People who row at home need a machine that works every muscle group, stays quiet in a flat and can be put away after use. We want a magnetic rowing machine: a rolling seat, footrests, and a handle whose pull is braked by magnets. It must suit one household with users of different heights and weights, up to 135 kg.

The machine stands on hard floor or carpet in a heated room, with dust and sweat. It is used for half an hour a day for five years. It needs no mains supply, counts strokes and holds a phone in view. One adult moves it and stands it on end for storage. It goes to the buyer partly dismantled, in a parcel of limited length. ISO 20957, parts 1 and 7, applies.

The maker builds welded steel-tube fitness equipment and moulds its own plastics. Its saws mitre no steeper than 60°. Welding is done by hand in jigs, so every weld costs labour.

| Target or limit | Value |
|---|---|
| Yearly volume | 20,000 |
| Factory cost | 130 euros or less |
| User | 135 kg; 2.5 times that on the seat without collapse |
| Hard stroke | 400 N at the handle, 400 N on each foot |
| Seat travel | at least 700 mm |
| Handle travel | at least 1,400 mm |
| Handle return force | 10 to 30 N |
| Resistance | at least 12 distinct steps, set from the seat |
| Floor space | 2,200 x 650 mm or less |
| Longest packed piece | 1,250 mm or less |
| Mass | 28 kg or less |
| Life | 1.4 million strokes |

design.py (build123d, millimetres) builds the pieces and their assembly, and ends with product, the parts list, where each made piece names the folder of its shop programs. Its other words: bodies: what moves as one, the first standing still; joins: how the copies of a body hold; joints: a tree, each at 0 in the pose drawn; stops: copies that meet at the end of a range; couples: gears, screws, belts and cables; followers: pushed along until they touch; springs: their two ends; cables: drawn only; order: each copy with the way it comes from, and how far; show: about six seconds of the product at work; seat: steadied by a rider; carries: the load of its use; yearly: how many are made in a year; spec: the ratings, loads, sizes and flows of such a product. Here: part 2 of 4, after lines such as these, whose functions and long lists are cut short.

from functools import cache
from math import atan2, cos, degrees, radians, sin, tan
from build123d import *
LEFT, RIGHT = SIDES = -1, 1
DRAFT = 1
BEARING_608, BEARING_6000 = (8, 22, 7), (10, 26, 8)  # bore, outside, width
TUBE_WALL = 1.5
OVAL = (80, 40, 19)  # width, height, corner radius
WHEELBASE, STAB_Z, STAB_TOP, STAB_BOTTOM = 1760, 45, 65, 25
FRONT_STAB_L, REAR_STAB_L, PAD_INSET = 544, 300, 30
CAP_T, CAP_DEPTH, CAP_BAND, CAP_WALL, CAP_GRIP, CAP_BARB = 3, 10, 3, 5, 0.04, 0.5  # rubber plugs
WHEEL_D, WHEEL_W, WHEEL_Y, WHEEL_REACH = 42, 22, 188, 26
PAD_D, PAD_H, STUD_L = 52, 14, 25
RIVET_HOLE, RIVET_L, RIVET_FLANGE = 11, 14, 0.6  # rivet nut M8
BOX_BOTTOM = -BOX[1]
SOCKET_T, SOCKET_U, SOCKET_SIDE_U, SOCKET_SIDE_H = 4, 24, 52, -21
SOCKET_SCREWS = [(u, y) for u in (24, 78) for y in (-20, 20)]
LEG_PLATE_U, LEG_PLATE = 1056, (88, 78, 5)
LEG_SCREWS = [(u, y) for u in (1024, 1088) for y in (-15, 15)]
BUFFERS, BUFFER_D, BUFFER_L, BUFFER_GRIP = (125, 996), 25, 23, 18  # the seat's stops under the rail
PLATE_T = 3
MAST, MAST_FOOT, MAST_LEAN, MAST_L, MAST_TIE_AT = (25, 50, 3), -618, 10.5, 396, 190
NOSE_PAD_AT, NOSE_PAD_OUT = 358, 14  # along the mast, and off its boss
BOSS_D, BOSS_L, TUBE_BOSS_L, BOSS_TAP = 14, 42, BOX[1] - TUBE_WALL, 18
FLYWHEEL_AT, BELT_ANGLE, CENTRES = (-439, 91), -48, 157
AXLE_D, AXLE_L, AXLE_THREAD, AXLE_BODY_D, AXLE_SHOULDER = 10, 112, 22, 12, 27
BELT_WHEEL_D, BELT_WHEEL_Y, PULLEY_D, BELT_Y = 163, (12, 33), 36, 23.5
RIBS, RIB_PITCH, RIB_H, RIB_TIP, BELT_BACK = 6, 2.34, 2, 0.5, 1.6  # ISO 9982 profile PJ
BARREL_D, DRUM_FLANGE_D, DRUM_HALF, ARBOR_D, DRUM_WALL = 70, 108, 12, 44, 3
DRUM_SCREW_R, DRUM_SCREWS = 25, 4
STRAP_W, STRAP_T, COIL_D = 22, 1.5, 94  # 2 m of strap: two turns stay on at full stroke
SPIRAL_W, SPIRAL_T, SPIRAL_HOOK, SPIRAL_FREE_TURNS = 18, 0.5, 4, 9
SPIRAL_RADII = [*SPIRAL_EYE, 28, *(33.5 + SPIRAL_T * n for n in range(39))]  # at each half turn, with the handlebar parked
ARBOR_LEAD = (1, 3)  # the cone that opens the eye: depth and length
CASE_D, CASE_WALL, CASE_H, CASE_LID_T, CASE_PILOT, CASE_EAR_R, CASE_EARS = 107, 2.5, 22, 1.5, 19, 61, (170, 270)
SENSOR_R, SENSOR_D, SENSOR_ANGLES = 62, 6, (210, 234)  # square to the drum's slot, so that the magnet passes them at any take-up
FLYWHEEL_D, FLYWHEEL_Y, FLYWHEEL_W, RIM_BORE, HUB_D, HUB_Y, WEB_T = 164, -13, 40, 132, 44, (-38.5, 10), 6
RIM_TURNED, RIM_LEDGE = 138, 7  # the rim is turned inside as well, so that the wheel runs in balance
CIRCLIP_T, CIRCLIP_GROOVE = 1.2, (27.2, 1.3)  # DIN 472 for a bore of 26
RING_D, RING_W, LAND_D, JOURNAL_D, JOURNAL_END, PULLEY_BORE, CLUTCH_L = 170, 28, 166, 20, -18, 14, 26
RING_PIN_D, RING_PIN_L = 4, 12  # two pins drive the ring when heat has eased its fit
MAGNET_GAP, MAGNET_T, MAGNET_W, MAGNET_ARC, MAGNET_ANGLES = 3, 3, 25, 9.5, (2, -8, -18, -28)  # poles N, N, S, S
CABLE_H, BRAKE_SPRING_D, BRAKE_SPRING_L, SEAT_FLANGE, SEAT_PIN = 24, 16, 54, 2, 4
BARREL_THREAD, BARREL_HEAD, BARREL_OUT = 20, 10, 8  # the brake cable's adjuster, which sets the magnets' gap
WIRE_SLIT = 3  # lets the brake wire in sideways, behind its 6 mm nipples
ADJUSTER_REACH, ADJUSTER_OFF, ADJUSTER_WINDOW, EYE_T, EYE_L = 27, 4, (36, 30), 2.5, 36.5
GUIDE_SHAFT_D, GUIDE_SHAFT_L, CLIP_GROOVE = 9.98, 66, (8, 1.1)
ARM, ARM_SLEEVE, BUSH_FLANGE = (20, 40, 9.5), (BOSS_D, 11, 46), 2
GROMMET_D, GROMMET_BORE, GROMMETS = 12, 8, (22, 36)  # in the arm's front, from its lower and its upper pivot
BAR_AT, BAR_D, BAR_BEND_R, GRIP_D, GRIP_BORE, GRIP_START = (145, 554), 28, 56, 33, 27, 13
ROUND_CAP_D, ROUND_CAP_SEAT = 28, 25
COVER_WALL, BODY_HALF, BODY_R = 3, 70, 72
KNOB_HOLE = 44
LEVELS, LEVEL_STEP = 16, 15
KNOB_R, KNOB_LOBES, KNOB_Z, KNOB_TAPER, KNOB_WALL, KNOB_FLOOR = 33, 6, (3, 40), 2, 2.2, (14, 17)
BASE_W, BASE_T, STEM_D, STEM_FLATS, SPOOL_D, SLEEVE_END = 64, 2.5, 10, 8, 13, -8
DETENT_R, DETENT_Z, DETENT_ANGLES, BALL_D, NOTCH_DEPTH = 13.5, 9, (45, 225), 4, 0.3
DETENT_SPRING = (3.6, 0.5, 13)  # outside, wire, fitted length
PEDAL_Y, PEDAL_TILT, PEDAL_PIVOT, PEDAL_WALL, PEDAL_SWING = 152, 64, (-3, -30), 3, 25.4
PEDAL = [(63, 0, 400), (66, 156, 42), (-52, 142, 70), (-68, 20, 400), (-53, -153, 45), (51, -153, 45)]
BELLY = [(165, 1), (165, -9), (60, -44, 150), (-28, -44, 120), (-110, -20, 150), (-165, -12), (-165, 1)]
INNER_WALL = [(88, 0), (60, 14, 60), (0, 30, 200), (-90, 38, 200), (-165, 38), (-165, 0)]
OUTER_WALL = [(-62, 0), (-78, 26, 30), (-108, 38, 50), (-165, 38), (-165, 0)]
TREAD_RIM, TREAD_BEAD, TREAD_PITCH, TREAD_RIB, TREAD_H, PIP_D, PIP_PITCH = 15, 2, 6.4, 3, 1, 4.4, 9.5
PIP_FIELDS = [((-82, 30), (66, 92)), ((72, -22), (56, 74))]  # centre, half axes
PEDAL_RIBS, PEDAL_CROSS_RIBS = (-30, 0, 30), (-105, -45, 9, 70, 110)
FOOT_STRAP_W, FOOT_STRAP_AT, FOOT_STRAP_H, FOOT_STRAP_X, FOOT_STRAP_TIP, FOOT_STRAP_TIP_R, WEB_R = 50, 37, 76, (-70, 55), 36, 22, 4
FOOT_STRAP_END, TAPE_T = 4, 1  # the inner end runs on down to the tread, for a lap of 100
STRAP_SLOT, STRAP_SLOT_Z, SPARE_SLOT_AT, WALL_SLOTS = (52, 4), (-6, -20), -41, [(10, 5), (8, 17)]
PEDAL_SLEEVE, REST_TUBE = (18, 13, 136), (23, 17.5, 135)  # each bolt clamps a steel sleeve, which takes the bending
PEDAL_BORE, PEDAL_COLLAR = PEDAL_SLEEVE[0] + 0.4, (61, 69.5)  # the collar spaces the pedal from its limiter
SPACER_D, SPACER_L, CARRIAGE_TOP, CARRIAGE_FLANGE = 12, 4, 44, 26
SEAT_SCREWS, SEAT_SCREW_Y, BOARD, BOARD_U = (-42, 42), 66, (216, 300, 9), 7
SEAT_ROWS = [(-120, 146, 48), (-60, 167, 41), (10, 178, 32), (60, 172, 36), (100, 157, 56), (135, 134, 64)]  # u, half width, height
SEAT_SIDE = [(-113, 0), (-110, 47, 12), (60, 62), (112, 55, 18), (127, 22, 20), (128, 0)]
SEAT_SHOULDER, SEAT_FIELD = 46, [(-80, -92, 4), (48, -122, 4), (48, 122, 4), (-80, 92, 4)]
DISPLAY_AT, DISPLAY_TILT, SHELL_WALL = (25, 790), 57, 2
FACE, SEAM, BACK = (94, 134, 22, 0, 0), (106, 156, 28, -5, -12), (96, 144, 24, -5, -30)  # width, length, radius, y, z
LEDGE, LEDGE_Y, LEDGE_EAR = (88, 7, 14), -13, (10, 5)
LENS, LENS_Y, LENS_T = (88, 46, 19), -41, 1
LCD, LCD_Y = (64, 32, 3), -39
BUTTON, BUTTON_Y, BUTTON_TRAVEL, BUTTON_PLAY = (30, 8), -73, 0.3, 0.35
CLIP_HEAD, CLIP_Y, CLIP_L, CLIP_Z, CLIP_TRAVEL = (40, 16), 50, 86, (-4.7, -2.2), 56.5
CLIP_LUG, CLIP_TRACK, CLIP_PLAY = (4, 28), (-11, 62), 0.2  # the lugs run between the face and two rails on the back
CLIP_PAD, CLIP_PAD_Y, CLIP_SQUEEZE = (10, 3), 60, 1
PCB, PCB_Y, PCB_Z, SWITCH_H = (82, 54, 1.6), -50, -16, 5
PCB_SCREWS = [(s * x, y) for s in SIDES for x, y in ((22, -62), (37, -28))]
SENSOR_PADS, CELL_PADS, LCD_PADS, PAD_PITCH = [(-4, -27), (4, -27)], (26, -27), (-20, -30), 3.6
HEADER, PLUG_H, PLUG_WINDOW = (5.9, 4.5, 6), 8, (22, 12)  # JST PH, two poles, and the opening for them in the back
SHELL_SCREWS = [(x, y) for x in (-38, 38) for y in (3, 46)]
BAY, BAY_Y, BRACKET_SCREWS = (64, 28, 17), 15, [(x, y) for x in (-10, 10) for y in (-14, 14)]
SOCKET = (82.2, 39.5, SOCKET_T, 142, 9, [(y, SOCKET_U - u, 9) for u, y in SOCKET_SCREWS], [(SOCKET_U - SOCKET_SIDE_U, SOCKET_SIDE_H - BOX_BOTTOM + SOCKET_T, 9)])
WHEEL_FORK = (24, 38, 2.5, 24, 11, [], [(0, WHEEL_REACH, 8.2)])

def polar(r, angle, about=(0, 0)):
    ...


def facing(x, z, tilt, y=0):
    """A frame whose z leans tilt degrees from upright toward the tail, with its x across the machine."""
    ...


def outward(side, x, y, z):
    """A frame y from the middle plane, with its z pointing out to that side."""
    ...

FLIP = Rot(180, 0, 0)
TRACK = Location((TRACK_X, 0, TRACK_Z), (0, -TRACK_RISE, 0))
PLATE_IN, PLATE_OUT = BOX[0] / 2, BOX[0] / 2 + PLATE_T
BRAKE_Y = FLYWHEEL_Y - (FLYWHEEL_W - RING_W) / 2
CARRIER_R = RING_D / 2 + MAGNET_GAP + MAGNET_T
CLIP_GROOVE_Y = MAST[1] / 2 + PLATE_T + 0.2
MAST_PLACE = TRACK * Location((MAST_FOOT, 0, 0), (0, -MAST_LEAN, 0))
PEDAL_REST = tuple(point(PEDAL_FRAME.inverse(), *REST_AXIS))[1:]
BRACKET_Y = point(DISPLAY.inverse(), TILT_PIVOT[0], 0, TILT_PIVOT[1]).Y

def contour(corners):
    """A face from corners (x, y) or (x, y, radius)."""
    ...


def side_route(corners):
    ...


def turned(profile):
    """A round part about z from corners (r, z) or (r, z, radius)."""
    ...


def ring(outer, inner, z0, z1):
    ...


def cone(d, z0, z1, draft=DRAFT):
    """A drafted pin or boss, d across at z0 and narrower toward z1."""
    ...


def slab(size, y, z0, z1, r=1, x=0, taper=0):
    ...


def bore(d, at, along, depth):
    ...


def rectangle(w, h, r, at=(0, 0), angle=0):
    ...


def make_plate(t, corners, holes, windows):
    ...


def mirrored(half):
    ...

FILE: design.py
def make_roller(tread, flange, length, cheek, bearing):
    """A flanged roller; ribs in its bore are the shoulders for the two bearings."""
    end, (_, seat, bearing_w) = length / 2, bearing
    with BuildPart() as roller:
        add(turned(mirrored([(tread / 2, end - cheek, 0.5), (flange / 2, end - cheek + 0.3, 0.8), (flange / 2, end - 0.3, 0.8), (tread / 2 - 1, end), (seat / 2 + 0.4, end),
                             (seat / 2 - 0.045, end - 0.4), (seat / 2 - 0.045, end - bearing_w), (seat / 2 - 0.3, 0)])))
        with BuildSketch():
            with PolarLocations(seat / 2 - 0.6, 6):
                Rectangle(3, 2.4)
        extrude(amount=end - bearing_w, both=True, taper=0.5)
    return roller.part


def make_buffer():
    """The screw's head lies sunk in it, so that the roller meets only rubber."""
    r, sleeve = BUFFER_D / 2, SPACER_D / 2 - 0.2
    return turned([(sleeve, 0), (r, 0), (r, BUFFER_L, 1.5), (7.3, BUFFER_L), (7.2, BUFFER_GRIP), (sleeve, BUFFER_GRIP)])


def make_arm_bush():
    r = ARM_SLEEVE[1] / 2 - 0.1
    return turned([(4.2, -10), (r - 0.1, -10), (r, 0), (10, 0), (10, BUSH_FLANGE), (4.1, BUSH_FLANGE), (4.1, 0)])


# ---------------------------------------------------------------- Drive, all of it; z runs along the axle to the right

BEARING_SEAT, PRESS_BORE, BEARING_END = 25.92, 25.99, AXLE_SHOULDER + BEARING_6000[2]  # for bearing 6000, in plastic and in metal
RING_GRIP = 0.1
HOOK_SLOT = 3
TRIGGER_AT = polar(SENSOR_R, -45)  # opposite the sensors while the handlebar is parked


def bearing_hub(root):
    """A moulded hub from the web at z = root out to the bearing seat."""
    r = BEARING_SEAT / 2
    return turned([(r - 2.2, root), (r + 2.7, root), (r + 2.4, BEARING_END), (r + 0.4, BEARING_END), (r, BEARING_END - 0.4), (r, AXLE_SHOULDER), (r - 2, AXLE_SHOULDER)])


def make_drum():
    """Strap barrel and flange, with the arbor in which the spiral spring hooks."""
    r, web, a = BARREL_D / 2, -DRUM_HALF - DRUM_WALL, ARBOR_D / 2
    with BuildPart() as drum:
        add(turned([(BEARING_SEAT / 2 - 2.2, web), (a - 2.8, web), (a - 2.5, -BEARING_END), (a - 0.3 - ARBOR_LEAD[0], -BEARING_END), (a - 0.25, ARBOR_LEAD[1] - BEARING_END),
                    (a, web), (DRUM_FLANGE_D / 2, web), (DRUM_FLANGE_D / 2, -DRUM_HALF - 0.5),
                    (r, -DRUM_HALF), (r - 0.3, DRUM_HALF), (r - DRUM_WALL, DRUM_HALF), (r - DRUM_WALL - 0.3, -DRUM_HALF), (BEARING_SEAT / 2 - 2.2, -DRUM_HALF)]))
        add(bearing_hub(-web).rotate(Axis.X, 180))
        with PolarLocations(DRUM_SCREW_R, DRUM_SCREWS, 45):  # screw bosses, each ribbed to the barrel
            add([cone(9.2, -DRUM_HALF, DRUM_HALF), slab((5.4, 2.4), 0, -DRUM_HALF, DRUM_HALF - 1, 0.5, 5.7, 0.5)])
            add([cone(3.5, DRUM_HALF, -7, 0.5), cone(5, web, -9.5)], mode=Mode.SUBTRACT)
        with BuildSketch(Plane.XY.offset(-DRUM_HALF + 0.5)):  # the strap's sewn end lies behind this slot
            with Locations((-r, 0)):
                Rectangle(10, STRAP_T + 0.7)
        extrude(amount=2 * DRUM_HALF, taper=-0.5, mode=Mode.SUBTRACT)
        with BuildSketch(Plane.XY.offset(web)):
            with Locations((a, HOOK_SLOT / 2 + 0.4)):
                Rectangle(8, HOOK_SLOT)
        extrude(amount=-BEARING_END - web, taper=-0.5, mode=Mode.SUBTRACT)
    return drum.part


def make_belt_wheel():
    """Its web closes the drum; a spigot guides it into the barrel, and the axle lines the two up before they are screwed together."""
    r, (z0, z1), spigot = BELT_WHEEL_D / 2, BELT_WHEEL_Y, BARREL_D / 2 - DRUM_WALL - 0.22
    web = z0 + DRUM_WALL
    with BuildPart() as wheel:
        add(turned([(BEARING_SEAT / 2 - 2.2, z0), (r, z0), (r - 0.2, z1), (r - DRUM_WALL, z1), (r - DRUM_WALL - 0.3, web, 1.5), (BEARING_SEAT / 2 - 2.2, web)]))
        add(bearing_hub(web))
        with BuildSketch(Plane.XY.offset(web)):
            with PolarLocations((r + 13) / 2, 8, 22.5):
                Rectangle(r - 17, 2.2)
        extrude(amount=12, taper=DRAFT)
        with BuildSketch(Plane.XY.offset(z0)):
            Circle(spigot)
            Circle(spigot - 2, mode=Mode.SUBTRACT)
            with PolarLocations(spigot, 8):
                Rectangle(8, 11, mode=Mode.SUBTRACT)
        extrude(amount=-2.5)
        with Locations(TRIGGER_AT):
            add(cone(15, web, z1))
            add(cone(10.1, z1, z1 - 4, 0) + cone(8.6, z1 - 4, web), mode=Mode.SUBTRACT)
        with PolarLocations(DRUM_SCREW_R, DRUM_SCREWS, 45):
            add(bore(4.6, (0, 0, z0), (0, 0, 1), DRUM_WALL), mode=Mode.SUBTRACT)
    return wheel.part


HOOK_R = 4.5 * SPIRAL_T
HALF_TURNS = [(a + b) / 2 for a, b in zip(SPIRAL_RADII, SPIRAL_RADII[1:])]


def spiral_path():
    """Half turns of rising radius. The eye ends in a U that hooks behind the arbor's wall; the outer end is bent out into the case."""
    with BuildLine() as path:
        hook = SPIRAL_RADII[0] - HOOK_R
        Line((hook - HOOK_R, SPIRAL_HOOK), (hook - HOOK_R, 0))
        arc = CenterArc((hook, 0), HOOK_R, 180, 180)
        for radius in HALF_TURNS:
            arc = JernArc(arc @ 1, arc % 1, radius, 180)
        arc = JernArc(arc @ 1, arc % 1, HOOK_R, -90)
        Line(arc @ 1, arc @ 1 + (arc % 1) * SPIRAL_HOOK)
    return path.wire()


def make_spiral_spring():
    path = spiral_path()
    with BuildPart() as spring:
        with BuildSketch(Plane(path @ 0, (1, 0, 0), path % 0)):
            Rectangle(SPIRAL_T, SPIRAL_W)
        sweep(path=path)
    return spring.part


def make_spring_case():
    """A cup on the left side plate, with a slot for the spring's outer hook. It centres on the axle's thin nut and slides with it."""
    r = CASE_D / 2
    with BuildPart() as case:
        add(turned([(CASE_PILOT / 2, 0), (r + CASE_WALL + 0.3, 0), (r + CASE_WALL, CASE_H), (r + 0.3, CASE_H), (r, CASE_WALL), (CASE_PILOT / 2, CASE_WALL)]))
        for angle in CASE_EARS:
            with Locations(polar(CASE_EAR_R, -angle)):
                add(cone(9.2, 0, 12))
            with BuildSketch():
                with Locations(Location(polar(r + 3, -angle), -angle)):
                    Rectangle(3, 3)
            extrude(amount=10, taper=DRAFT)
            add(Pos(polar(CASE_EAR_R, -angle)) * cone(3.2, 0, 12, -0.5), mode=Mode.SUBTRACT)
        with BuildSketch(Plane.XY.offset(CASE_WALL)):
            with Locations((r, -HOOK_SLOT / 2 - 1.6)):
                Rectangle(8, HOOK_SLOT)
        extrude(amount=CASE_H, taper=-0.5, mode=Mode.SUBTRACT)
    return case.part


SPRING_LID = (CASE_D + 2 * CASE_WALL, ARBOR_D + 2)


def make_spring_lid():
    """Shuts the spring in its case, which then goes on and comes off as one."""
    return ring(*SPRING_LID, 0, CASE_LID_T)


AXLE_PROFILE = [(AXLE_BODY_D / 2 + 0.5, AXLE_SHOULDER), (AXLE_D / 2, AXLE_SHOULDER), (AXLE_D / 2, AXLE_L / 2 - 0.8), (AXLE_D / 2 - 0.8, AXLE_L / 2), (0, AXLE_L / 2)]


def make_axle():
    """Threaded M10 x 1 at both ends; the shoulders space two 6000 bearings."""
    return turned(mirrored(AXLE_PROFILE))


def rib_centres():
    return [(n - (RIBS - 1) / 2) * RIB_PITCH for n in range(RIBS)]


RIB_FLANK = RIB_H * tan(radians(20))


def make_small_pulley():
    """Grooved for a PJ6 belt; its hardened journal runs in the clutch."""
    r, end = PULLEY_D / 2, BEARING_END
    grooves = [p for z in rib_centres() for p in ((r, BELT_Y + z - RIB_TIP / 2 - RIB_FLANK), (r - RIB_H, BELT_Y + z - RIB_TIP / 2),
                                                  (r - RIB_H, BELT_Y + z + RIB_TIP / 2), (r, BELT_Y + z + RIB_TIP / 2 + RIB_FLANK))]
    return turned([(PULLEY_BORE / 2, JOURNAL_END), (JOURNAL_D / 2 - 0.8, JOURNAL_END), (JOURNAL_D / 2, JOURNAL_END + 0.8), (JOURNAL_D / 2, BELT_WHEEL_Y[0]), (r - 0.5, BELT_WHEEL_Y[0]),
                   (r, BELT_WHEEL_Y[0] + 0.5), *grooves, (r, end - 0.5), (r - 0.5, end), (13.5, end), (PRESS_BORE / 2, end - 0.5), (PRESS_BORE / 2, AXLE_SHOULDER), (10, AXLE_SHOULDER),
                   (10, AXLE_SHOULDER - 1), (PULLEY_BORE / 2, AXLE_SHOULDER - 1)])


def flywheel_profile(stock=0, bore_r=PRESS_BORE / 2):
    """About the middle of the web; stock is the casting's machining allowance."""
    r, w, rim, hub, web = FLYWHEEL_D / 2 + stock, FLYWHEEL_W / 2 + stock, RIM_BORE / 2, HUB_D / 2, WEB_T / 2
    lean, draft = tan(radians(5)), stock * 0.3
    points = [(r + draft, 0)] if stock else []
    for s, end in ((1, HUB_Y[1] - FLYWHEEL_Y + stock), (-1, FLYWHEEL_Y - HUB_Y[0] + stock)):
        half = [(r, w), (rim + (w - web) * lean, w), (rim, web, 5), (hub, web, 5), (hub - (end - web) * lean, end), (bore_r, end)]
        points += [(c[0], s * c[1], *c[2:]) for c in half[::s]]
    return points


def pin_holes(z):
    return [(RING_PIN_D, (s * RING_D / 2, 0, z), (-s, 0, 0), RING_PIN_L + 1) for s in SIDES]


CIRCLIP_Y = (-BEARING_END - CIRCLIP_GROOVE[1], -AXLE_SHOULDER)  # a groove at each side of the flywheel's bearing

def make_flywheel():
    with BuildPart() as wheel:
        add(turned(flywheel_profile()))
        circles = wheel.edges().filter_by(GeomType.CIRCLE)
        chamfer([circles.group_by(SortBy.RADIUS)[-1].sort_by(Axis.Z)[0], circles.group_by(Axis.Z)[0].sort_by(SortBy.RADIUS)[0]], 0.5)
        add(ring(LAND_D, FLYWHEEL_D - 2, RING_W - FLYWHEEL_W / 2, FLYWHEEL_W / 2))  # shoulder for the brake ring
        add([ring(RIM_TURNED, RIM_BORE - 10, s * RIM_LEDGE, s * FLYWHEEL_W) for s in SIDES], mode=Mode.SUBTRACT)
        add([cone(CIRCLIP_GROOVE[0], y - FLYWHEEL_Y, y - FLYWHEEL_Y + CIRCLIP_GROOVE[1], 0) for y in CIRCLIP_Y], mode=Mode.SUBTRACT)
        add([bore(*hole) for hole in pin_holes(BRAKE_Y - FLYWHEEL_Y)], mode=Mode.SUBTRACT)
    return wheel.part


def make_brake_ring():
    with BuildPart() as brake_ring:
        add(ring(RING_D, FLYWHEEL_D - RING_GRIP, -RING_W / 2, RING_W / 2))
        add([bore(*hole) for hole in pin_holes(0)], mode=Mode.SUBTRACT)
    return brake_ring.part


def make_spring_seat():
    """The brake spring presses it on the carrier's tab; its nose centres the spring, and the wire goes in through its slit."""
    r, pin = BRAKE_SPRING_D / 2, SEAT_PIN / 2 - 0.1
    with BuildPart() as seat:
        add(turned([(1, -PLATE_T), (pin - 0.4, -PLATE_T), (pin, 0.4 - PLATE_T), (pin, 0), (r + 0.5, 0), (r + 0.5, SEAT_FLANGE), (r - 1.4, SEAT_FLANGE),
                    (r - 1.8, SEAT_FLANGE + 4), (r - 3.4, SEAT_FLANGE + 4), (r - 3.6, SEAT_FLANGE), (1, SEAT_FLANGE)]))
        add(slab((WIRE_SLIT - 0.3, 4), -pin - 1.4, 0, -PLATE_T, 0.5))  # keys it in the tab's slit, and shuts that
        with BuildSketch():
            Rectangle(r + 1, 1.5, align=(Align.MIN, Align.CENTER))
        extrude(amount=SEAT_FLANGE + 4, both=True, taper=-DRAFT, mode=Mode.SUBTRACT)
    return seat.part


def make_guide_shaft():
    d, w = CLIP_GROOVE
    r, z, end = GUIDE_SHAFT_D / 2, CLIP_GROOVE_Y, GUIDE_SHAFT_L / 2
    return turned(mirrored([(r, z), (d / 2, z), (d / 2, z + w), (r, z + w), (r, end - 0.6), (r - 0.6, end), (0, end)]))


# ---------------------------------------------------------------- Resistance knob

STOP_R, STOP_FIN = (22.5, 25), 60  # a fin in the knob meets both ends of a wall on the base
KNOB_RANGE = (LEVELS - 1) * LEVEL_STEP
STOP_END = (360 - KNOB_RANGE - STOP_FIN) / 2
HOOK_W, HOOK_Y = 12, KNOB_HOLE / 2 + 0.1
NOTCH_FACE, DETENT_FLOOR = DETENT_Z + BALL_D / 2 - NOTCH_DEPTH, DETENT_Z - BALL_D / 2 - DETENT_SPRING[2]


def stop_wall(start, end, z0, z1, taper):
    with BuildPart() as wall:
        with BuildSketch(Plane.XY.offset(z0)):
            Circle(STOP_R[1])
            Circle(STOP_R[0], mode=Mode.SUBTRACT)
            add(contour([(0, 0), polar(BASE_W, start), polar(BASE_W, end)]), mode=Mode.INTERSECT)
        extrude(amount=z1 - z0, taper=taper)
    return wall.part


def hook_windows():
    with BuildPart() as windows:
        with BuildSketch(Plane.XY.offset(-COVER_WALL - 0.2)):
            with Locations((0, HOOK_Y + 1.25), (0, -HOOK_Y - 1.25)):
                Rectangle(HOOK_W + 1, 2.5)
        extrude(amount=COVER_WALL + 0.2 + BASE_T)
    return windows.part


def make_knob_base():
    """Lies on the panel; two hooks reach under the covers, which close on it."""
    with BuildPart() as base:
        with BuildSketch(Plane.XY.offset(BASE_T)):
            RectangleRounded(BASE_W, BASE_W, 5)
        extrude(amount=-BASE_T, taper=DRAFT)
        add([cone(15.4, 1, KNOB_FLOOR[0] - 0.2), cone(15.4, 1, SLEEVE_END)])
        with Locations([polar(DETENT_R, a) for a in DETENT_ANGLES]):  # the bores guide the balls to well above their middles
            add([cone(8.4, 1, NOTCH_FACE - 0.5), cone(8.4, 1, DETENT_FLOOR - 1.5)])
            add(cone(BALL_D + 0.2, NOTCH_FACE - 0.5, DETENT_FLOOR, 0.5), mode=Mode.SUBTRACT)
        with BuildSketch(Plane.XY.offset(1)):  # keys in the covers' opening, and the hooks' legs
            with Locations((KNOB_HOLE / 2 - 1.25, 0), (1.25 - KNOB_HOLE / 2, 0)):
                Rectangle(2, 36)
            with Locations((0, HOOK_Y - 1), (0, 1 - HOOK_Y)):
                Rectangle(HOOK_W, 2)
        extrude(amount=-6.5, taper=0.5)
        with BuildSketch(Plane.XY.offset(-COVER_WALL - 0.2)):
            with Locations((0, HOOK_Y + 0.5), (0, -HOOK_Y - 0.5)):
                Rectangle(HOOK_W - 0.4, 3)
        extrude(amount=-2.3)
        with BuildSketch(Plane.XY.offset(1)):  # fork for the cable's sheath
            with Locations((SPOOL_D / 2, -15)):
                Rectangle(10, 2.4)
                with Locations((-4.2, -2), (4.2, -2)):
                    Rectangle(1.6, 5)
        extrude(amount=-15, taper=0.5)
        with BuildSketch(Plane.XY.offset(-9.5)):
            with Locations((SPOOL_D / 2, -15)):
                Rectangle(2, 4)
        extrude(amount=-5, taper=-DRAFT, mode=Mode.SUBTRACT)
        add(stop_wall(0.1 - STOP_END, STOP_END - 0.1, BASE_T, BASE_T + 4, 0.5))
        add([hook_windows(), *(cone(STEM_D + 0.2, BASE_T, end, -0.6) for end in (SLEEVE_END, KNOB_FLOOR[0]))], mode=Mode.SUBTRACT)
    return base.part


def lobed(r, z):
    """The knob's outline at height z: broad lobes with shallow finger hollows between them."""
    points = [polar(r - 1.2 + 1.2 * cos(radians(KNOB_LOBES * a)), a + 30) for a in range(0, 360, 15)]
    return Face(Wire([Edge.make_spline([Vector(x, y, z) for x, y in points], periodic=True)]))


def knob_form(inset):
    low, top = KNOB_Z
    with BuildPart() as form:
        narrow = (top - low) * tan(radians(KNOB_TAPER))
        loft([lobed(KNOB_R - inset, low), lobed(KNOB_R - narrow - inset, top - (inset or 2))])
        if not inset:
            add(turned([(0, top - 3), (KNOB_R - narrow - 4.5, top - 3), (KNOB_R - narrow - 6, top, 1), (0, top)]))
    return form.part


def flatted(grow, z0, z1):
    with BuildPart() as key:
        with BuildSketch(Plane.XY.offset(z0)):
            Circle(STEM_D / 2 - 0.22 + grow)
            Rectangle(STEM_FLATS + 2 * grow, STEM_D + 1, mode=Mode.INTERSECT)
        extrude(amount=z1 - z0)
    return key.part


def make_knob():
    (low, top), (floor, seat), well = KNOB_Z, KNOB_FLOOR, ROUND_CAP_SEAT / 2
    with BuildPart() as knob:
        add(knob_form(0))
        with Locations([polar(KNOB_R - 3.6, hollow + a) for hollow in (0, 120, 240) for a in (-6, 0, 6)]):  # grip ribs
            add(cone(3.8, low, top - 5, KNOB_TAPER))
        add(knob_form(KNOB_WALL).moved(Pos(0, 0, -1.6)) - stop_wall(STOP_END, STOP_END + STOP_FIN, low, top, -0.5), mode=Mode.SUBTRACT)
        add(turned([(0, floor), (well - 0.2, floor), (well - 0.1, NOTCH_FACE), (well + 2, NOTCH_FACE), (well + 2.4, top - 3), (0, top - 3)]))
        add(turned([(0, seat), (well - 0.3, seat), (well, top - 2 - CAP_BAND), (well, top - 2), (ROUND_CAP_D / 2 + 0.5, top - 2), (ROUND_CAP_D / 2 + 0.6, top), (0, top)]), mode=Mode.SUBTRACT)
        add(flatted(0.1, floor, seat), mode=Mode.SUBTRACT)
        with PolarLocations(DETENT_R, 360 // LEVEL_STEP):  # notches for the two balls
            add(bore(BALL_D, (-3, 0, DETENT_Z), (1, 0, 0), 6), mode=Mode.SUBTRACT)
        with BuildSketch(Plane.XY.offset(top)):  # a ring round the dial, and a tick for each level
            Circle(24.2)
            Circle(23.2, mode=Mode.SUBTRACT)
            with PolarLocations(19.5, LEVELS, 90, -LEVELS * LEVEL_STEP):
                Rectangle(5, 1.2)
        extrude(amount=-0.4, mode=Mode.SUBTRACT)
    return knob.part


def make_spool():
    """Winds the cable under the base, and carries the knob on two flats.."""
    low, r = SLEEVE_END - 0.1, STEM_D / 2
    with BuildPart() as spool:
        add(turned([(4, low - 7.5), (11.5, low - 7.5), (11.5, low - 5.5), (SPOOL_D / 2, low - 5.5), (SPOOL_D / 2 - 0.1, low), (r, low), (r - 0.22, KNOB_FLOOR[0]), (0, KNOB_FLOOR[0]), (0, 0), (2.6, 0), (2.8, low - 2), (3.9, low - 2)]))
        add(flatted(0, KNOB_FLOOR[0], KNOB_FLOOR[1] - 0.2))
        add(cone(3.2, 0, KNOB_FLOOR[1], -0.5), mode=Mode.SUBTRACT)
        with BuildSketch(Plane.XY.offset(low - 7.5)):  # the wire drops in here, with its nipple under the flange
            SlotCenterPoint((-12, 0), (-8.5, 0), WIRE_SLIT)
        extrude(amount=2, mode=Mode.SUBTRACT)
    return spool.part


# ---------------------------------------------------------------- Pedals and seat

def pedal_form(inset, z):
    """The pedal's outline, drafted away from the tread."""
    with BuildPart() as form:
        with BuildSketch():
            add(contour(PEDAL))
            if inset:
                offset(amount=-inset)
        extrude(amount=z, taper=-0.6 if inset else 0.6)
    return form.part


def across(corners, x0, x1):
    with BuildPart() as prism:
        with BuildSketch(Plane.YZ.offset(x0)):
            add(contour(corners))
        extrude(amount=x1 - x0)
    return prism.part


def pedal_side_cores():
    """The sleeve's bore and the strap slots, from the outer and from the inner side."""
    length, t = STRAP_SLOT
    slots = {LEFT: [(y, z) for y in (FOOT_STRAP_AT, SPARE_SLOT_AT) for z in STRAP_SLOT_Z], RIGHT: [(y, z) for y, z in WALL_SLOTS]}
    return {s: [bore(PEDAL_BORE, (40 * s - 40, *PEDAL_PIVOT), (1, 0, 0), 80),
                *(across(rectangle(length - 1.2 * max(z, 0), t, 1.5, (y - 0.9 * max(z, 0), z)), s * 54, s * 80) for y, z in slots[s])] for s in SIDES}


def pedal_strap_slot():
    with BuildPart() as slot:
        with BuildSketch(Plane.XY.offset(-PEDAL_WALL)):
            add(contour(rectangle(STRAP_SLOT[1], STRAP_SLOT[0], 1.5, (FOOT_STRAP_X[1], FOOT_STRAP_AT))))
        extrude(amount=PEDAL_WALL)
    return slot.part


def tread():
    """Cross ribs, two fields of pips and a plain patch, each edged with a bead, inside a smooth rim."""
    with BuildSketch() as inside:
        add(contour(PEDAL))
        offset(amount=-TREAD_RIM)
    with BuildSketch() as fields:
        for centre, axes in PIP_FIELDS:
            with Locations(centre):
                Ellipse(*axes)
    with BuildSketch() as pattern:
        with GridLocations(0, TREAD_PITCH, 1, 43):
            Rectangle(140, TREAD_RIB)
        Rectangle(80, 3 * TREAD_PITCH, mode=Mode.SUBTRACT)
        for centre, (a, b) in PIP_FIELDS:
            with Locations(centre):
                Ellipse(a + TREAD_BEAD, b + TREAD_BEAD)
        add(fields.sketch, mode=Mode.SUBTRACT)
        add(inside.sketch, mode=Mode.INTERSECT)
        add(offset(inside.sketch, TREAD_BEAD, mode=Mode.PRIVATE) - inside.sketch)
        spots = [(PIP_PITCH * (i + j % 2 / 2), PIP_PITCH * 0.87 * j, 0) for i in range(-6, 7) for j in range(-12, 13)]
        field = inside.sketch & fields.sketch
        with Locations([p for p in spots if any(f.is_inside(p) and f.outer_wire().distance_to(p) > PIP_D * 0.6 for f in field.faces())]):
            Circle(PIP_D / 2)
    return pattern.sketch


@cache
def left_pedal():
    w = PEDAL_WALL
    with BuildPart() as pedal:
        add(pedal_form(0, -50))
        with BuildPart(mode=Mode.PRIVATE) as ribs:
            with BuildSketch(Plane.XY.offset(-w)):
                with Locations([(x, (PEDAL_CROSS_RIBS[0] + PEDAL_CROSS_RIBS[2]) / 2) for x in PEDAL_RIBS]):
                    Rectangle(2.4, PEDAL_CROSS_RIBS[2] - PEDAL_CROSS_RIBS[0])
                with Locations([(0, y) for y in PEDAL_CROSS_RIBS]):
                    Rectangle(150, 2.4)
            extrude(amount=-47, taper=0.5)
        add(pedal_form(w, -60).moved(Pos(0, 0, -w)) - ribs.part, mode=Mode.SUBTRACT)
        add(across(BELLY, -80, 80), mode=Mode.INTERSECT)
        add(bore(REST_TUBE[0], (-80, *PEDAL_REST), (1, 0, 0), 160), mode=Mode.SUBTRACT)
        add((pedal_form(0, 40) - pedal_form(w, 40)) & (across(INNER_WALL, 0, 80) + across(OUTER_WALL, -80, 0)))
        extrude(tread(), TREAD_H, (0, 0, 1))
        with Locations(Location((0, *PEDAL_PIVOT), (0, 90, 0))):
            add(cone(PEDAL_BORE + 2 * w, *PEDAL_COLLAR))
        add([pedal_strap_slot(), *(core for cores in pedal_side_cores().values() for core in cores)], mode=Mode.SUBTRACT)
    return pedal.part


def make_pedal(side):
    return left_pedal() if side == LEFT else left_pedal().mirror(Plane.YZ)


FOOT_STRAP_LOW = STRAP_SLOT_Z[0] + (STRAP_SLOT[1] - STRAP_T) / 2
LAP_T, TIP_X = STRAP_T + 2 * TAPE_T, FOOT_STRAP_X[0] + FOOT_STRAP_TIP


def lap(out, end):
    """Up the outer side of the foot and over it as far as end, so far out from the strap's inner layer."""
    x, z = FOOT_STRAP_X[0] + LAP_T - out, FOOT_STRAP_H + out
    return [(x, FOOT_STRAP_END), (x, z, WEB_R + out), (end, z)]


FOOT_STRAP_PATH = [*lap(0, 0)[:2], (FOOT_STRAP_X[1], FOOT_STRAP_H, WEB_R), *((x, FOOT_STRAP_LOW, WEB_R) for x in FOOT_STRAP_X[::-1]), *lap(LAP_T, TIP_X)[1:]]


def webbing(corners, t):
    path = side_route(corners)
    with BuildPart() as strap:
        with BuildSketch(Plane(path @ 0, (0, 1, 0), path % 0)):
            Rectangle(FOOT_STRAP_W, t)
        sweep(path=path)
        if corners[-1][0] == TIP_X:
            fillet(strap.edges().filter_by(Axis.Z).filter_by_position(Axis.X, TIP_X - 0.1, TIP_X + 0.1), FOOT_STRAP_TIP_R)
    return strap.part


def make_foot_strap():
    return webbing(FOOT_STRAP_PATH, STRAP_T)


def make_hook_tape():
    """Sewn under the strap's outer end.."""
    return webbing(lap(LAP_T - (STRAP_T + TAPE_T) / 2, TIP_X), TAPE_T)


def make_loop_tape():
    """Sewn on the strap's inner end, right across the instep."""
    return webbing(lap((STRAP_T + TAPE_T) / 2, FOOT_STRAP_X[1] - WEB_R), TAPE_T)


@cache
def seat_form():
    with BuildPart() as seat:
        for u, half, height in SEAT_ROWS:
            with BuildSketch(Plane.YZ.offset(u)):
                with BuildLine():
                    flat = half - SEAT_SHOULDER
                    Line((-flat, height), (flat, height))
                    for s in SIDES:
                        Spline((s * flat, height), (s * (half - 13), height * 0.72), (s * half, 0), tangents=((s, 0), (s * 0.1, -1)))
                    Line((-half, 0), (half, 0))
                make_face()
        loft()
        with BuildSketch(Plane.XZ.offset(-200)):
            add(contour(SEAT_SIDE))
        extrude(amount=400, mode=Mode.INTERSECT)
        corners = seat.edges().filter_by(lambda e: min(abs(e.center().X), abs(e.center().Y)) > 2 * SEAT_SHOULDER and e.center().Z > 1)
        fillet(corners, 12)
    return seat.part


SEAT_BOARD = (BOARD[2], rectangle(*BOARD[:2], 35, (BOARD_U, 0)), [(u, s * SEAT_SCREW_Y, 7) for u in SEAT_SCREWS for s in SIDES], [])


def make_seat():
    """Integral-skin polyurethane foam, with a pocket for the board and a sunken field on top."""
    with BuildPart() as seat:
        add(seat_form())
        with BuildSketch(Plane.XY.offset(20), mode=Mode.PRIVATE) as field:
            add(contour(SEAT_FIELD))
        add(extrude(field.sketch, 50, mode=Mode.PRIVATE) - seat_form().moved(Pos(0, 0, -2)), mode=Mode.SUBTRACT)
        add(make_plate(*SEAT_BOARD[:2], [], []), mode=Mode.SUBTRACT)
    return seat.part


# ---------------------------------------------------------------- Display

def display_form(end, inset):
    """A shell's outside between the seam and its face or back; with inset, the room inside."""
    way_out = 1 if end[4] > SEAM[4] else -1
    with BuildPart() as form:
        for (w, h, r, y, z), sink in ((SEAM, 0), (end, inset)):
            with BuildSketch(Plane.XY.offset(z - way_out * sink)):
                with Locations((0, y)):
                    RectangleRounded(w - 2.2 * inset, h - 2.6 * inset, r - inset)
        loft(ruled=True)
        if not inset:
            fillet(form.faces().sort_by(Axis.Z)[(way_out - 1) // -2 - 1].edges(), 1.5 if way_out > 0 else 3)
    return form.part


def lens_outline(grow=0):
    w, h, r = LENS[0] / 2 + grow, LENS[1] / 2 + grow, LENS[2] + grow
    return [(-w, LENS_Y - h, r), (w, LENS_Y - h, r), (w, LENS_Y + h, 1), (-w, LENS_Y + h, 1)]


CLIP_TOP = CLIP_Y + CLIP_HEAD[1]
BUTTON_SEAT = PCB_Z + PCB[2] + SWITCH_H


def front_windows():
    """For the LCD, the button and the phone clip."""
    return [slab((LCD[0] + 0.6, LCD[1] + 0.6), LCD_Y, -4, 0), slab((BUTTON[0] + 0.5, BUTTON[1] + 0.5), BUTTON_Y, SEAM[4], 0, 3),
            slab((CLIP_HEAD[0] + 0.5, 30), CLIP_Y + 14.9, CLIP_Z[0] - 0.2, 1, 5)]


EARS = [(s * (LEDGE[0] - LEDGE_EAR[0] - 5) / 2, LEDGE_Y + (LEDGE[1] + LEDGE_EAR[1]) / 2) for s in SIDES]


def ear_windows():
    """Openings in the face through which the ledge's ears are moulded.."""
    return [slab((LEDGE_EAR[0] + 1, LEDGE_EAR[1] + 1), y, LEDGE[2] - SHELL_WALL, -SHELL_WALL - 1, 0.2, x, -0.5) for x, y in EARS]


def display_front_form():
    with BuildPart() as form:
        add(display_form(FACE, 0))
        add(slab(LEDGE[:2], LEDGE_Y, 0, LEDGE[2], 2, taper=DRAFT))
        for x, y in EARS:  # a phone stands behind these
            add(slab((LEDGE_EAR[0] - 0.6, LEDGE_EAR[1] + 4), y - 2, LEDGE[2] - SHELL_WALL, LEDGE[2], 1, x))
        add(make_plate(LENS_T, lens_outline(0.2), [], []).moved(Pos(0, 0, -LENS_T)), mode=Mode.SUBTRACT)
        with BuildSketch():  # the bezel's groove
            RectangleRounded(FACE[0] - 3.6, FACE[1] - 3.6, FACE[2] - 1.8)
            offset(amount=-1, mode=Mode.SUBTRACT)
            add(contour(rectangle(FACE[0], FACE[1] / 2 + 20, 1, (0, LEDGE_Y - FACE[1] / 4 + 1))), mode=Mode.SUBTRACT)
        extrude(amount=-0.4, mode=Mode.SUBTRACT)
    return form.part


def make_display_front():
    w = SHELL_WALL
    with BuildPart() as shell:
        add(display_front_form())
        add([display_form(FACE, w), slab((LEDGE[0] - 4, LEDGE[1] - 4), LEDGE_Y, -w, LEDGE[2] - w, 0.5, taper=DRAFT)], mode=Mode.SUBTRACT)
        for spots, end in ((SHELL_SCREWS, SEAM[4] - 2), (PCB_SCREWS, PCB_Z + PCB[2])):
            with Locations(spots):
                add(cone(6.6, -w + 0.4, end))
                add(cone(2.4, end, -w - 1, 0.5), mode=Mode.SUBTRACT)
        for s in SIDES:  # guides for the clip
            add(slab((1.4, CLIP_TRACK[1] - CLIP_TRACK[0]), sum(CLIP_TRACK) / 2, -w + 0.2, CLIP_Z[0] - 1, 0.5, s * (CLIP_HEAD[0] / 2 + CLIP_LUG[0] + 1), 0.5))
        add(slab((BUTTON[0] + 3.5, BUTTON[1] + 3.5), BUTTON_Y, BUTTON_SEAT + 1.5 + BUTTON_PLAY, 0, 4) & display_form(FACE, 0.5))
        add(front_windows() + ear_windows(), mode=Mode.SUBTRACT)
    return shell.part


BACK_IN, BAY_FLOOR, DOOR_T = BACK[4] + SHELL_WALL, BACK[4] + BAY[2], 1


def bay_form(grow):
    return slab((BAY[0], BAY[1] + 2 * grow), BAY_Y, BACK[4], BAY_FLOOR + grow, 0.5, taper=2)


def back_wells():
    """Screw wells, insert holes, the plugs' opening and the door's rebate.."""
    well = turned([(0, BACK[4] - 1), (3.2, BACK[4] - 1), (3, SEAM[4] - 4), (1.6, SEAM[4] - 4), (1.6, SEAM[4]), (0, SEAM[4])])
    return [*(Pos(x, y) * well for x, y in SHELL_SCREWS), *(Pos(x, BRACKET_Y + y) * cone(5.85, BACK[4], BACK[4] + 9.5, 0.55) for x, y in BRACKET_SCREWS),
            slab(PLUG_WINDOW, SENSOR_PADS[0][1], BACK[4], BACK_IN, 3), slab((BAY[0], BAY[1] + 3), BAY_Y, BACK[4], BACK[4] + DOOR_T, 0.5)]

CLIP_PAD_Z = CLIP_Z[0] - CLIP_PAD[1] + CLIP_SQUEEZE


def make_display_back():
    """With a bay for two AAA cells."""
    w = SHELL_WALL
    with BuildPart() as shell:
        add(display_form(BACK, 0))
        add(display_form(BACK, w), mode=Mode.SUBTRACT)
        add(bay_form(w) & slab((BAY[0] - 10, 60), BAY_Y, BACK[4], 0))
        for s in SIDES:  # rails under the clip's lugs
            add(slab((1.8, CLIP_TRACK[1] - CLIP_TRACK[0]), sum(CLIP_TRACK) / 2, BACK_IN, CLIP_Z[0] - CLIP_PLAY, 0.5, s * (CLIP_HEAD[0] + CLIP_LUG[0]) / 2, 0.5))
        add(bay_form(0), mode=Mode.SUBTRACT)
        with Locations(SHELL_SCREWS):
            add(cone(9.8, BACK[4] + 1.5, SEAM[4] - 2))
        with Locations([(x, BRACKET_Y + y) for x, y in BRACKET_SCREWS]):
            add(cone(11, BACK_IN, BACK[4] + 11.5))
        with Locations((0, CLIP_PAD_Y)):  # a post whose foam pad presses on the clip
            add(cone(12, BACK_IN, CLIP_PAD_Z))
            add(cone(8.6, BACK[4], CLIP_PAD_Z - w), mode=Mode.SUBTRACT)
        add(back_wells(), mode=Mode.SUBTRACT)
    return shell.part


DOOR_HALF, BARB = BAY[0] / 2 - 0.15, 0.8


def make_cell_door():
    """Snaps into the bay by a barbed leg at each end."""
    half = [(DOOR_HALF, 0), (DOOR_HALF, SHELL_WALL), (DOOR_HALF + BARB, SHELL_WALL + BARB), (DOOR_HALF - 0.2, 5.5), (DOOR_HALF - 1, 5.5), (DOOR_HALF - 1.1, DOOR_T), (0, DOOR_T), (0, 0)]
    with BuildPart() as door:
        add(slab((2 * DOOR_HALF, BAY[1] + 2.6), 0, 0, DOOR_T, 0.5))
        add(slab((12, 8), BAY[1] / 2 + 1.3, 0, DOOR_T, 3), mode=Mode.SUBTRACT)
        with BuildSketch(Plane.XZ):
            add(contour(half))
            mirror(about=Plane.YZ)
        extrude(amount=5, both=True)
        for s in SIDES:  # ribs that keep the cells in
            add(slab((1.2, 20), 0, DOOR_T, 5.2, 0.3, s * 12, 0.5))
    return door.part


def make_button():
    with BuildPart() as button:
        add(slab((BUTTON[0] + 3.5, 3), BUTTON_Y + 1.5, BUTTON_SEAT, BUTTON_SEAT + 1.5, 0.5))
        add(slab(BUTTON, BUTTON_Y, BUTTON_SEAT, -1, 3, taper=DRAFT))
        add(across([(BUTTON_Y - 6, -7), (BUTTON_Y + 6, 0), (BUTTON_Y - 6, 0)], -20, 20), mode=Mode.SUBTRACT)
        for s in SIDES:
            add(slab((10, BUTTON[1] - 3.5), BUTTON_Y, BUTTON_SEAT, -6.8, 1.5, s * 8, DRAFT), mode=Mode.SUBTRACT)
    return button.part


def make_phone_clip():
    """Pulls up from the top of the display; the lugs on its tail guide it and end its travel."""
    (low, high), w, tail = CLIP_Z, CLIP_HEAD[0], CLIP_TOP - CLIP_L
    with BuildPart() as clip:
        add(slab((w, CLIP_L), tail + CLIP_L / 2, low, high, 2))
        add(slab((w + 2 * CLIP_LUG[0], CLIP_LUG[1]), tail + CLIP_LUG[1] / 2, low, high, 1))
        add(slab(CLIP_HEAD, CLIP_Y + CLIP_HEAD[1] / 2, high, 1, 5, taper=DRAFT))
        add(slab((20, 3), CLIP_Y + CLIP_HEAD[1] / 2, 1, 2.5, 1.2))
        for s in SIDES:
            add(slab((12, CLIP_HEAD[1] - 5), CLIP_Y + CLIP_HEAD[1] / 2, low, -1, 2, s * 11.5, DRAFT), mode=Mode.SUBTRACT)
    return clip.part


LENS_PLATE = (LENS_T, lens_outline(), [], [])
CIRCUIT_BOARD = (PCB[2], [(x, y, 22 if y < PCB_Y else 2) for x, y, _ in rectangle(*PCB[:2], 0, (0, PCB_Y))], [(x, y, 3.2) for x, y in PCB_SCREWS], [])


# ---------------------------------------------------------------- Standard parts

BUTTON_HEAD, PAN_HEAD = {6: (10.5, 3.3, 4), 8: (14, 4.4, 5)}, {2.9: (5.5, 2.4), 4.2: (8, 3.5), 5: (9.5, 3.7), 6: (12, 4.6)}
HEXAGON = {6: 10, 8: 13, 10: 16, 12: 18}


def hexagon(flats, z0, z1):
    """A hexagon with its corners chamfered."""
    with BuildPart() as prism:
        with BuildSketch(Plane.XY.offset(z0)):
            RegularPolygon(flats / 2, 6, major_radius=False)
        extrude(amount=z1 - z0)
        add(turned([(0, z0), (flats / 2, z0), (flats * 0.6, z0 + flats * 0.08), (flats * 0.6, z1 - flats * 0.08), (flats / 2, z1), (0, z1)]), mode=Mode.INTERSECT)
    return prism.part


def shank(d, length, point_l=0.6, tip=None):
    return [(0, -length), (tip or d / 2 - 0.6, -length), (d / 2, point_l - length), (d / 2, 0)]


def make_button_screw(d, length):
    head, height, key = BUTTON_HEAD[d]
    with BuildPart() as screw:
        add(turned([*shank(d, length), (head / 2, 0), (head / 2, 0.7), (head * 0.38, height * 0.75, key), (head * 0.2, height), (0, height)]))
        with BuildSketch(Plane.XY.offset(height)):
            RegularPolygon(key / 2, 6, major_radius=False)
        extrude(amount=-0.6 * height, mode=Mode.SUBTRACT)
    return screw.part


def make_cap_screw(d, length):
    with BuildPart() as screw:
        add(turned([*shank(d, length), (6.5, 0), (6.5, d - 0.8), (5.8, d), (0, d)]))
        with BuildSketch(Plane.XY.offset(d)):
            RegularPolygon(3, 6, major_radius=False)
        extrude(amount=-4.4, mode=Mode.SUBTRACT)
    return screw.part


def make_pan_screw(d, length, tapping=False):
    head, height = PAN_HEAD[d]
    with BuildPart() as screw:
        add(turned([*(shank(d, length, 0.8 * d, 0.1 * d) if tapping else shank(d, length)), (head / 2, 0), (head / 2, height, height * 0.55), (0, height)]))
        with BuildSketch(Plane.XY.offset(height)):
            Rectangle(d, d / 5)
            Rectangle(d / 5, d)
        extrude(amount=-height / 2, mode=Mode.SUBTRACT)
    return screw.part


def make_hex_bolt(d, length):
    return turned([*shank(d, length), (0, 0)]) + hexagon(HEXAGON[d], 0, 0.625 * d)


def make_nut(d, height, collar=0):
    with BuildPart() as nut:
        add(hexagon(HEXAGON[d], 0, height))
        if collar:
            add(turned([(0, height), (0.47 * HEXAGON[d], height), (0.4 * HEXAGON[d], height + collar), (0, height + collar)]))
        add(bore(d, (0, 0, 0), (0, 0, 1), height + collar), mode=Mode.SUBTRACT)
    return nut.part


def make_rivet_nut(flange):
    """As set, with its bulge behind the wall."""
    r, w = RIVET_HOLE / 2, TUBE_WALL
    head = [(r + 2, 0), (r + 2, flange)] if flange else []
    return turned([(4, -RIVET_L), (r, -RIVET_L), (r, -w - 1.4), (r + 1, -w - 1), (r + 1, -w), (r, -w), (r, 0), *head, (4, flange)])


def make_spring_pin(d, length):
    """Oversize until it is driven in. Its slit is left out"""
    return ring(d + 0.05, 0.6 * d, -length, 0)


def make_cable_adjuster():
    """A hollow M6 screw; the sheath sits in its head."""
    return turned([(1, -BARREL_THREAD), (3, -BARREL_THREAD), (3, 0), (4.5, 0), (4.5, BARREL_HEAD), (2.7, BARREL_HEAD), (2.7, 2), (1, 2)])


def make_tee_nut():
    """Driven into the seat board from above; its origin lies on the board's underside."""
    r, t = SEAT_BOARD[2][0][2] / 2, BOARD[2]
    return turned([(3, 0), (r, 0), (r, -t), (9.5, -t), (9.5, -t - 1.2), (3, -t - 1.2)])


def make_grommet():
    """Its bore passes the sensors' plugs."""
    r, w, inner = GROMMET_D / 2, TUBE_WALL, GROMMET_BORE / 2
    return turned([(inner, 1.5), (r + 2, 1.5, 1), (r + 2, 0), (r, 0), (r, -w), (r + 0.7, -w), (r - 0.5, -w - 1.5), (inner, -w - 1.5)])


def make_connector():
    """JST PH with two poles: the header, which stands on the board, and its plug."""
    *size, height = HEADER
    socket, tongue = (slab([v - 1.2 + grip for v in size], 0, 1.5, height, 0.2) for grip in (0, 0.05))
    return slab(size, 0, 0, height, 0.2) - socket, tongue + slab(size, 0, height, PLUG_H, 0.2)


def make_bearing(inner, outer, width):
    """The inner ring, and the outer ring with its shields."""
    race = inner + 0.32 * (outer - inner)
    r, lip = race / 2 + 0.3, outer / 2 - 0.16 * (outer - inner)
    return ring(race, inner, 0, width), turned([(r, 0.3), (lip, 0.3), (lip, 0), (outer / 2, 0), (outer / 2, width), (lip, width), (lip, width - 0.3), (r, width - 0.3)])


def make_clutch():
    """A drawn cup, oversize until it is pressed in, whose lips keep its caged rollers."""
    r = JOURNAL_D / 2
    return turned(mirrored([(13.015, CLUTCH_L / 2), (r + 0.5, CLUTCH_L / 2), (r + 0.5, CLUTCH_L / 2 - 1), (12, CLUTCH_L / 2 - 1)])), ring(23.92, JOURNAL_D, 1.05 - CLUTCH_L / 2, CLUTCH_L / 2 - 1.05)


def make_e_clip():
    with BuildPart() as clip:
        with BuildSketch():
            Circle(8)
            Circle(CLIP_GROOVE[0] / 2, mode=Mode.SUBTRACT)
            add(contour([(0, -3.3), (4, -3.3), (9, -5.4), (9, 5.4), (4, 3.3), (0, 3.3)]), mode=Mode.SUBTRACT)
        extrude(amount=1)
    return clip.part


def make_circlip():
    """As it sits in its groove."""
    r = CIRCLIP_GROOVE[0] / 2
    with BuildPart() as clip:
        with BuildSketch():
            Circle(r)
            with Locations((0.5, 0)):
                Circle(r - 2.3, mode=Mode.SUBTRACT)
            lugs = [polar(r - 1.9, s * 25) for s in SIDES]
            with Locations(lugs):
                Circle(1.85)
            add(contour([(0, 0), polar(2 * r, -17), polar(2 * r, 17)]), mode=Mode.SUBTRACT)
            with Locations(lugs):
                Circle(1, mode=Mode.SUBTRACT)
        extrude(amount=CIRCLIP_T)
    return clip.part


def make_levelling_pad():
    with BuildPart() as pad:
        add(turned([(0, 1), (PAD_D / 2, 1, 1), (PAD_D / 2, PAD_H - 2, 1), (15, PAD_H - 1), (14, PAD_H), (4, PAD_H), (4, PAD_H + STUD_L), (0, PAD_H + STUD_L)]))
        with BuildSketch():
            with PolarLocations(PAD_D / 2 - 6, 12):
                RectangleRounded(9, 6, 1)
        extrude(amount=1)
    return pad.part


def make_eye_bolt(length):
    """A chain adjuster: a flat eye on the axle and an M6 shank beside the plate."""
    with BuildPart() as bolt:
        with BuildSketch():
            Circle(9)
            with Locations((0, 10)):
                Rectangle(6, 8)
            Circle(5.1, mode=Mode.SUBTRACT)
        extrude(amount=EYE_T)
        add(bore(6, (0, 10.5, ADJUSTER_OFF), (0, 1, 0), length - 10.5))
    return bolt.part


def make_belt():
    """Ribbed belt PJ6 about the drum's axis, with x toward the flywheel."""
    big, small = BELT_WHEEL_D / 2 - 0.1, PULLEY_D / 2 - RIB_H
    wrap = Vector(1, 0).get_angle(Vector(big - small, (CENTRES ** 2 - (big - small) ** 2) ** 0.5))
    with BuildLine() as path:
        a = CenterArc((0, 0), big, wrap, 360 - 2 * wrap)
        b = CenterArc((CENTRES, 0), small, -wrap, 2 * wrap)
        Line(a @ 1, b @ 0)
        Line(b @ 1, a @ 0)
    ribs = [p for z in rib_centres() for p in ((RIB_H, z - RIB_TIP / 2 - RIB_FLANK), (0, z - RIB_TIP / 2), (0, z + RIB_TIP / 2), (RIB_H, z + RIB_TIP / 2 + RIB_FLANK))]
    half = RIBS * RIB_PITCH / 2
    section = contour([(RIB_H, -half), *ribs, (RIB_H, half), (RIB_H + BELT_BACK, half), (RIB_H + BELT_BACK, -half)])
    return sweep(Plane(a @ 0, a @ 0, -(a % 0)) * section, path.wire())


def make_arc_magnet():
    with BuildPart() as magnet:
        with BuildSketch(Plane.XZ.rotated((0, 0, -MAGNET_ARC / 2))):
            with Locations((CARRIER_R - MAGNET_T / 2, 0)):
                Rectangle(MAGNET_T, MAGNET_W)
        revolve(axis=Axis.Z, revolution_arc=MAGNET_ARC)
    return magnet.part


def make_strap_coil():
    """The pull strap where it lies on the drum, with its sewn end inside the barrel."""
    r = BARREL_D / 2
    with BuildPart() as coil:
        with BuildSketch():
            Circle(COIL_D / 2)
            Circle(r, mode=Mode.SUBTRACT)
            with Locations((2 - r, 0)):
                Rectangle(6, STRAP_T)
            with Locations((DRUM_WALL + 3 - r, 0)):
                Rectangle(4.4, 3 * STRAP_T)
        extrude(amount=STRAP_W / 2, both=True)
    return coil.part


STRAP_TAIL = 40


def make_strap_loop():
    """The pull strap's other end, sewn round the handlebar."""
    with BuildPart() as loop:
        with BuildSketch():
            Circle(BAR_D / 2 + STRAP_T)
            Rectangle(STRAP_TAIL, 2 * STRAP_T, align=(Align.MAX, Align.CENTER))
            Circle(BAR_D / 2, mode=Mode.SUBTRACT)
        extrude(amount=STRAP_W / 2, both=True)
    return loop.part


def make_reed_sensor():
    """A threaded barrel with a collar."""
    r = SENSOR_D / 2
    return turned([(0, -7), (r, -7), (r, 0), (5, 0), (5, 2), (r, 2), (r, 10), (0, 10)])


CELL_L, CELL_D, CELL_PITCH, CELL_Z = 44.3, 10.3, 11.4, BAY_FLOOR - 6.5


def make_cell():
    return turned([(0, 0), (CELL_D / 2, 0, 0.4), (CELL_D / 2, 43.1, 0.4), (1.85, 43.1), (1.85, CELL_L), (0, CELL_L)])


def make_cell_holder():
    with BuildPart() as holder:
        add(slab((52, 24.5), BAY_Y, BAY_FLOOR - 11.5, BAY_FLOOR))
        for s in SIDES:
            add(slab((CELL_L, CELL_D + 0.6), BAY_Y + s * CELL_PITCH / 2, BAY_FLOOR - 13, CELL_Z + CELL_D / 2, 0.2), mode=Mode.SUBTRACT)
    return holder.part


def make_switch():
    """Tactile switch 6 x 6 x 5: its body and its plunger."""
    return slab((6, 6), 0, 0, 3.5, 0.3) - cone(3.6, 3 - BUTTON_TRAVEL, 3.5, 0), cone(3.5, 3, SWITCH_H, 0)


def coil_spring(outer, wire, length):
    return ring(outer, outer - 2 * wire, 0, length)


# ---------------------------------------------------------------- Where things go

def adjuster_place(side, u, y, h, angle):
    """On a plate's outer face at an axle, with y along the eye bolt."""
    along, out = Vector(cos(radians(angle)), 0, sin(radians(angle))), Vector(0, side, 0)
    return Plane((u, side * y, h), along.cross(out), out).location


def under_rail(u, y, depth=0):
    return TRACK * Pos(u, y, BOX_BOTTOM - depth) * FLIP


STABILIZERS = [(0, FRONT_STAB_L), (WHEELBASE, REAR_STAB_L)]
PADS = [Pos(x, s * (length / 2 - PAD_INSET), 0) for x, length in STABILIZERS for s in SIDES]
NOSE_BOSS = MAST_PLACE * facing(-MAST[0] / 2 - BOSS_L, NOSE_PAD_AT, 90)
WHEEL_X = -OVAL[0] / 2 - WHEEL_REACH
FORK_OUT = WHEEL_FORK[0] / 2 + WHEEL_FORK[2]
SOCKET_PLACES = [*(under_rail(u, y) for u, y in SOCKET_SCREWS), *(TRACK * outward(s, SOCKET_SIDE_U, PLATE_IN, SOCKET_SIDE_H) for s in SIDES)]
SOCKET_GRIP = [SOCKET[2]] * len(SOCKET_SCREWS) + [SOCKET[0] / 2 + SOCKET[2] - PLATE_IN] * 2
LEG_PLACES = [under_rail(u, y) for u, y in LEG_SCREWS]
SOCKET_CLAMPS = [p * Pos(0, 0, grip) for p, grip in zip(SOCKET_PLACES, SOCKET_GRIP)]
LEG_CLAMPS = [p * Pos(0, 0, LEG_PLATE[2]) for p in LEG_PLACES]
WASHER = Pos(0, 0, 1.6)
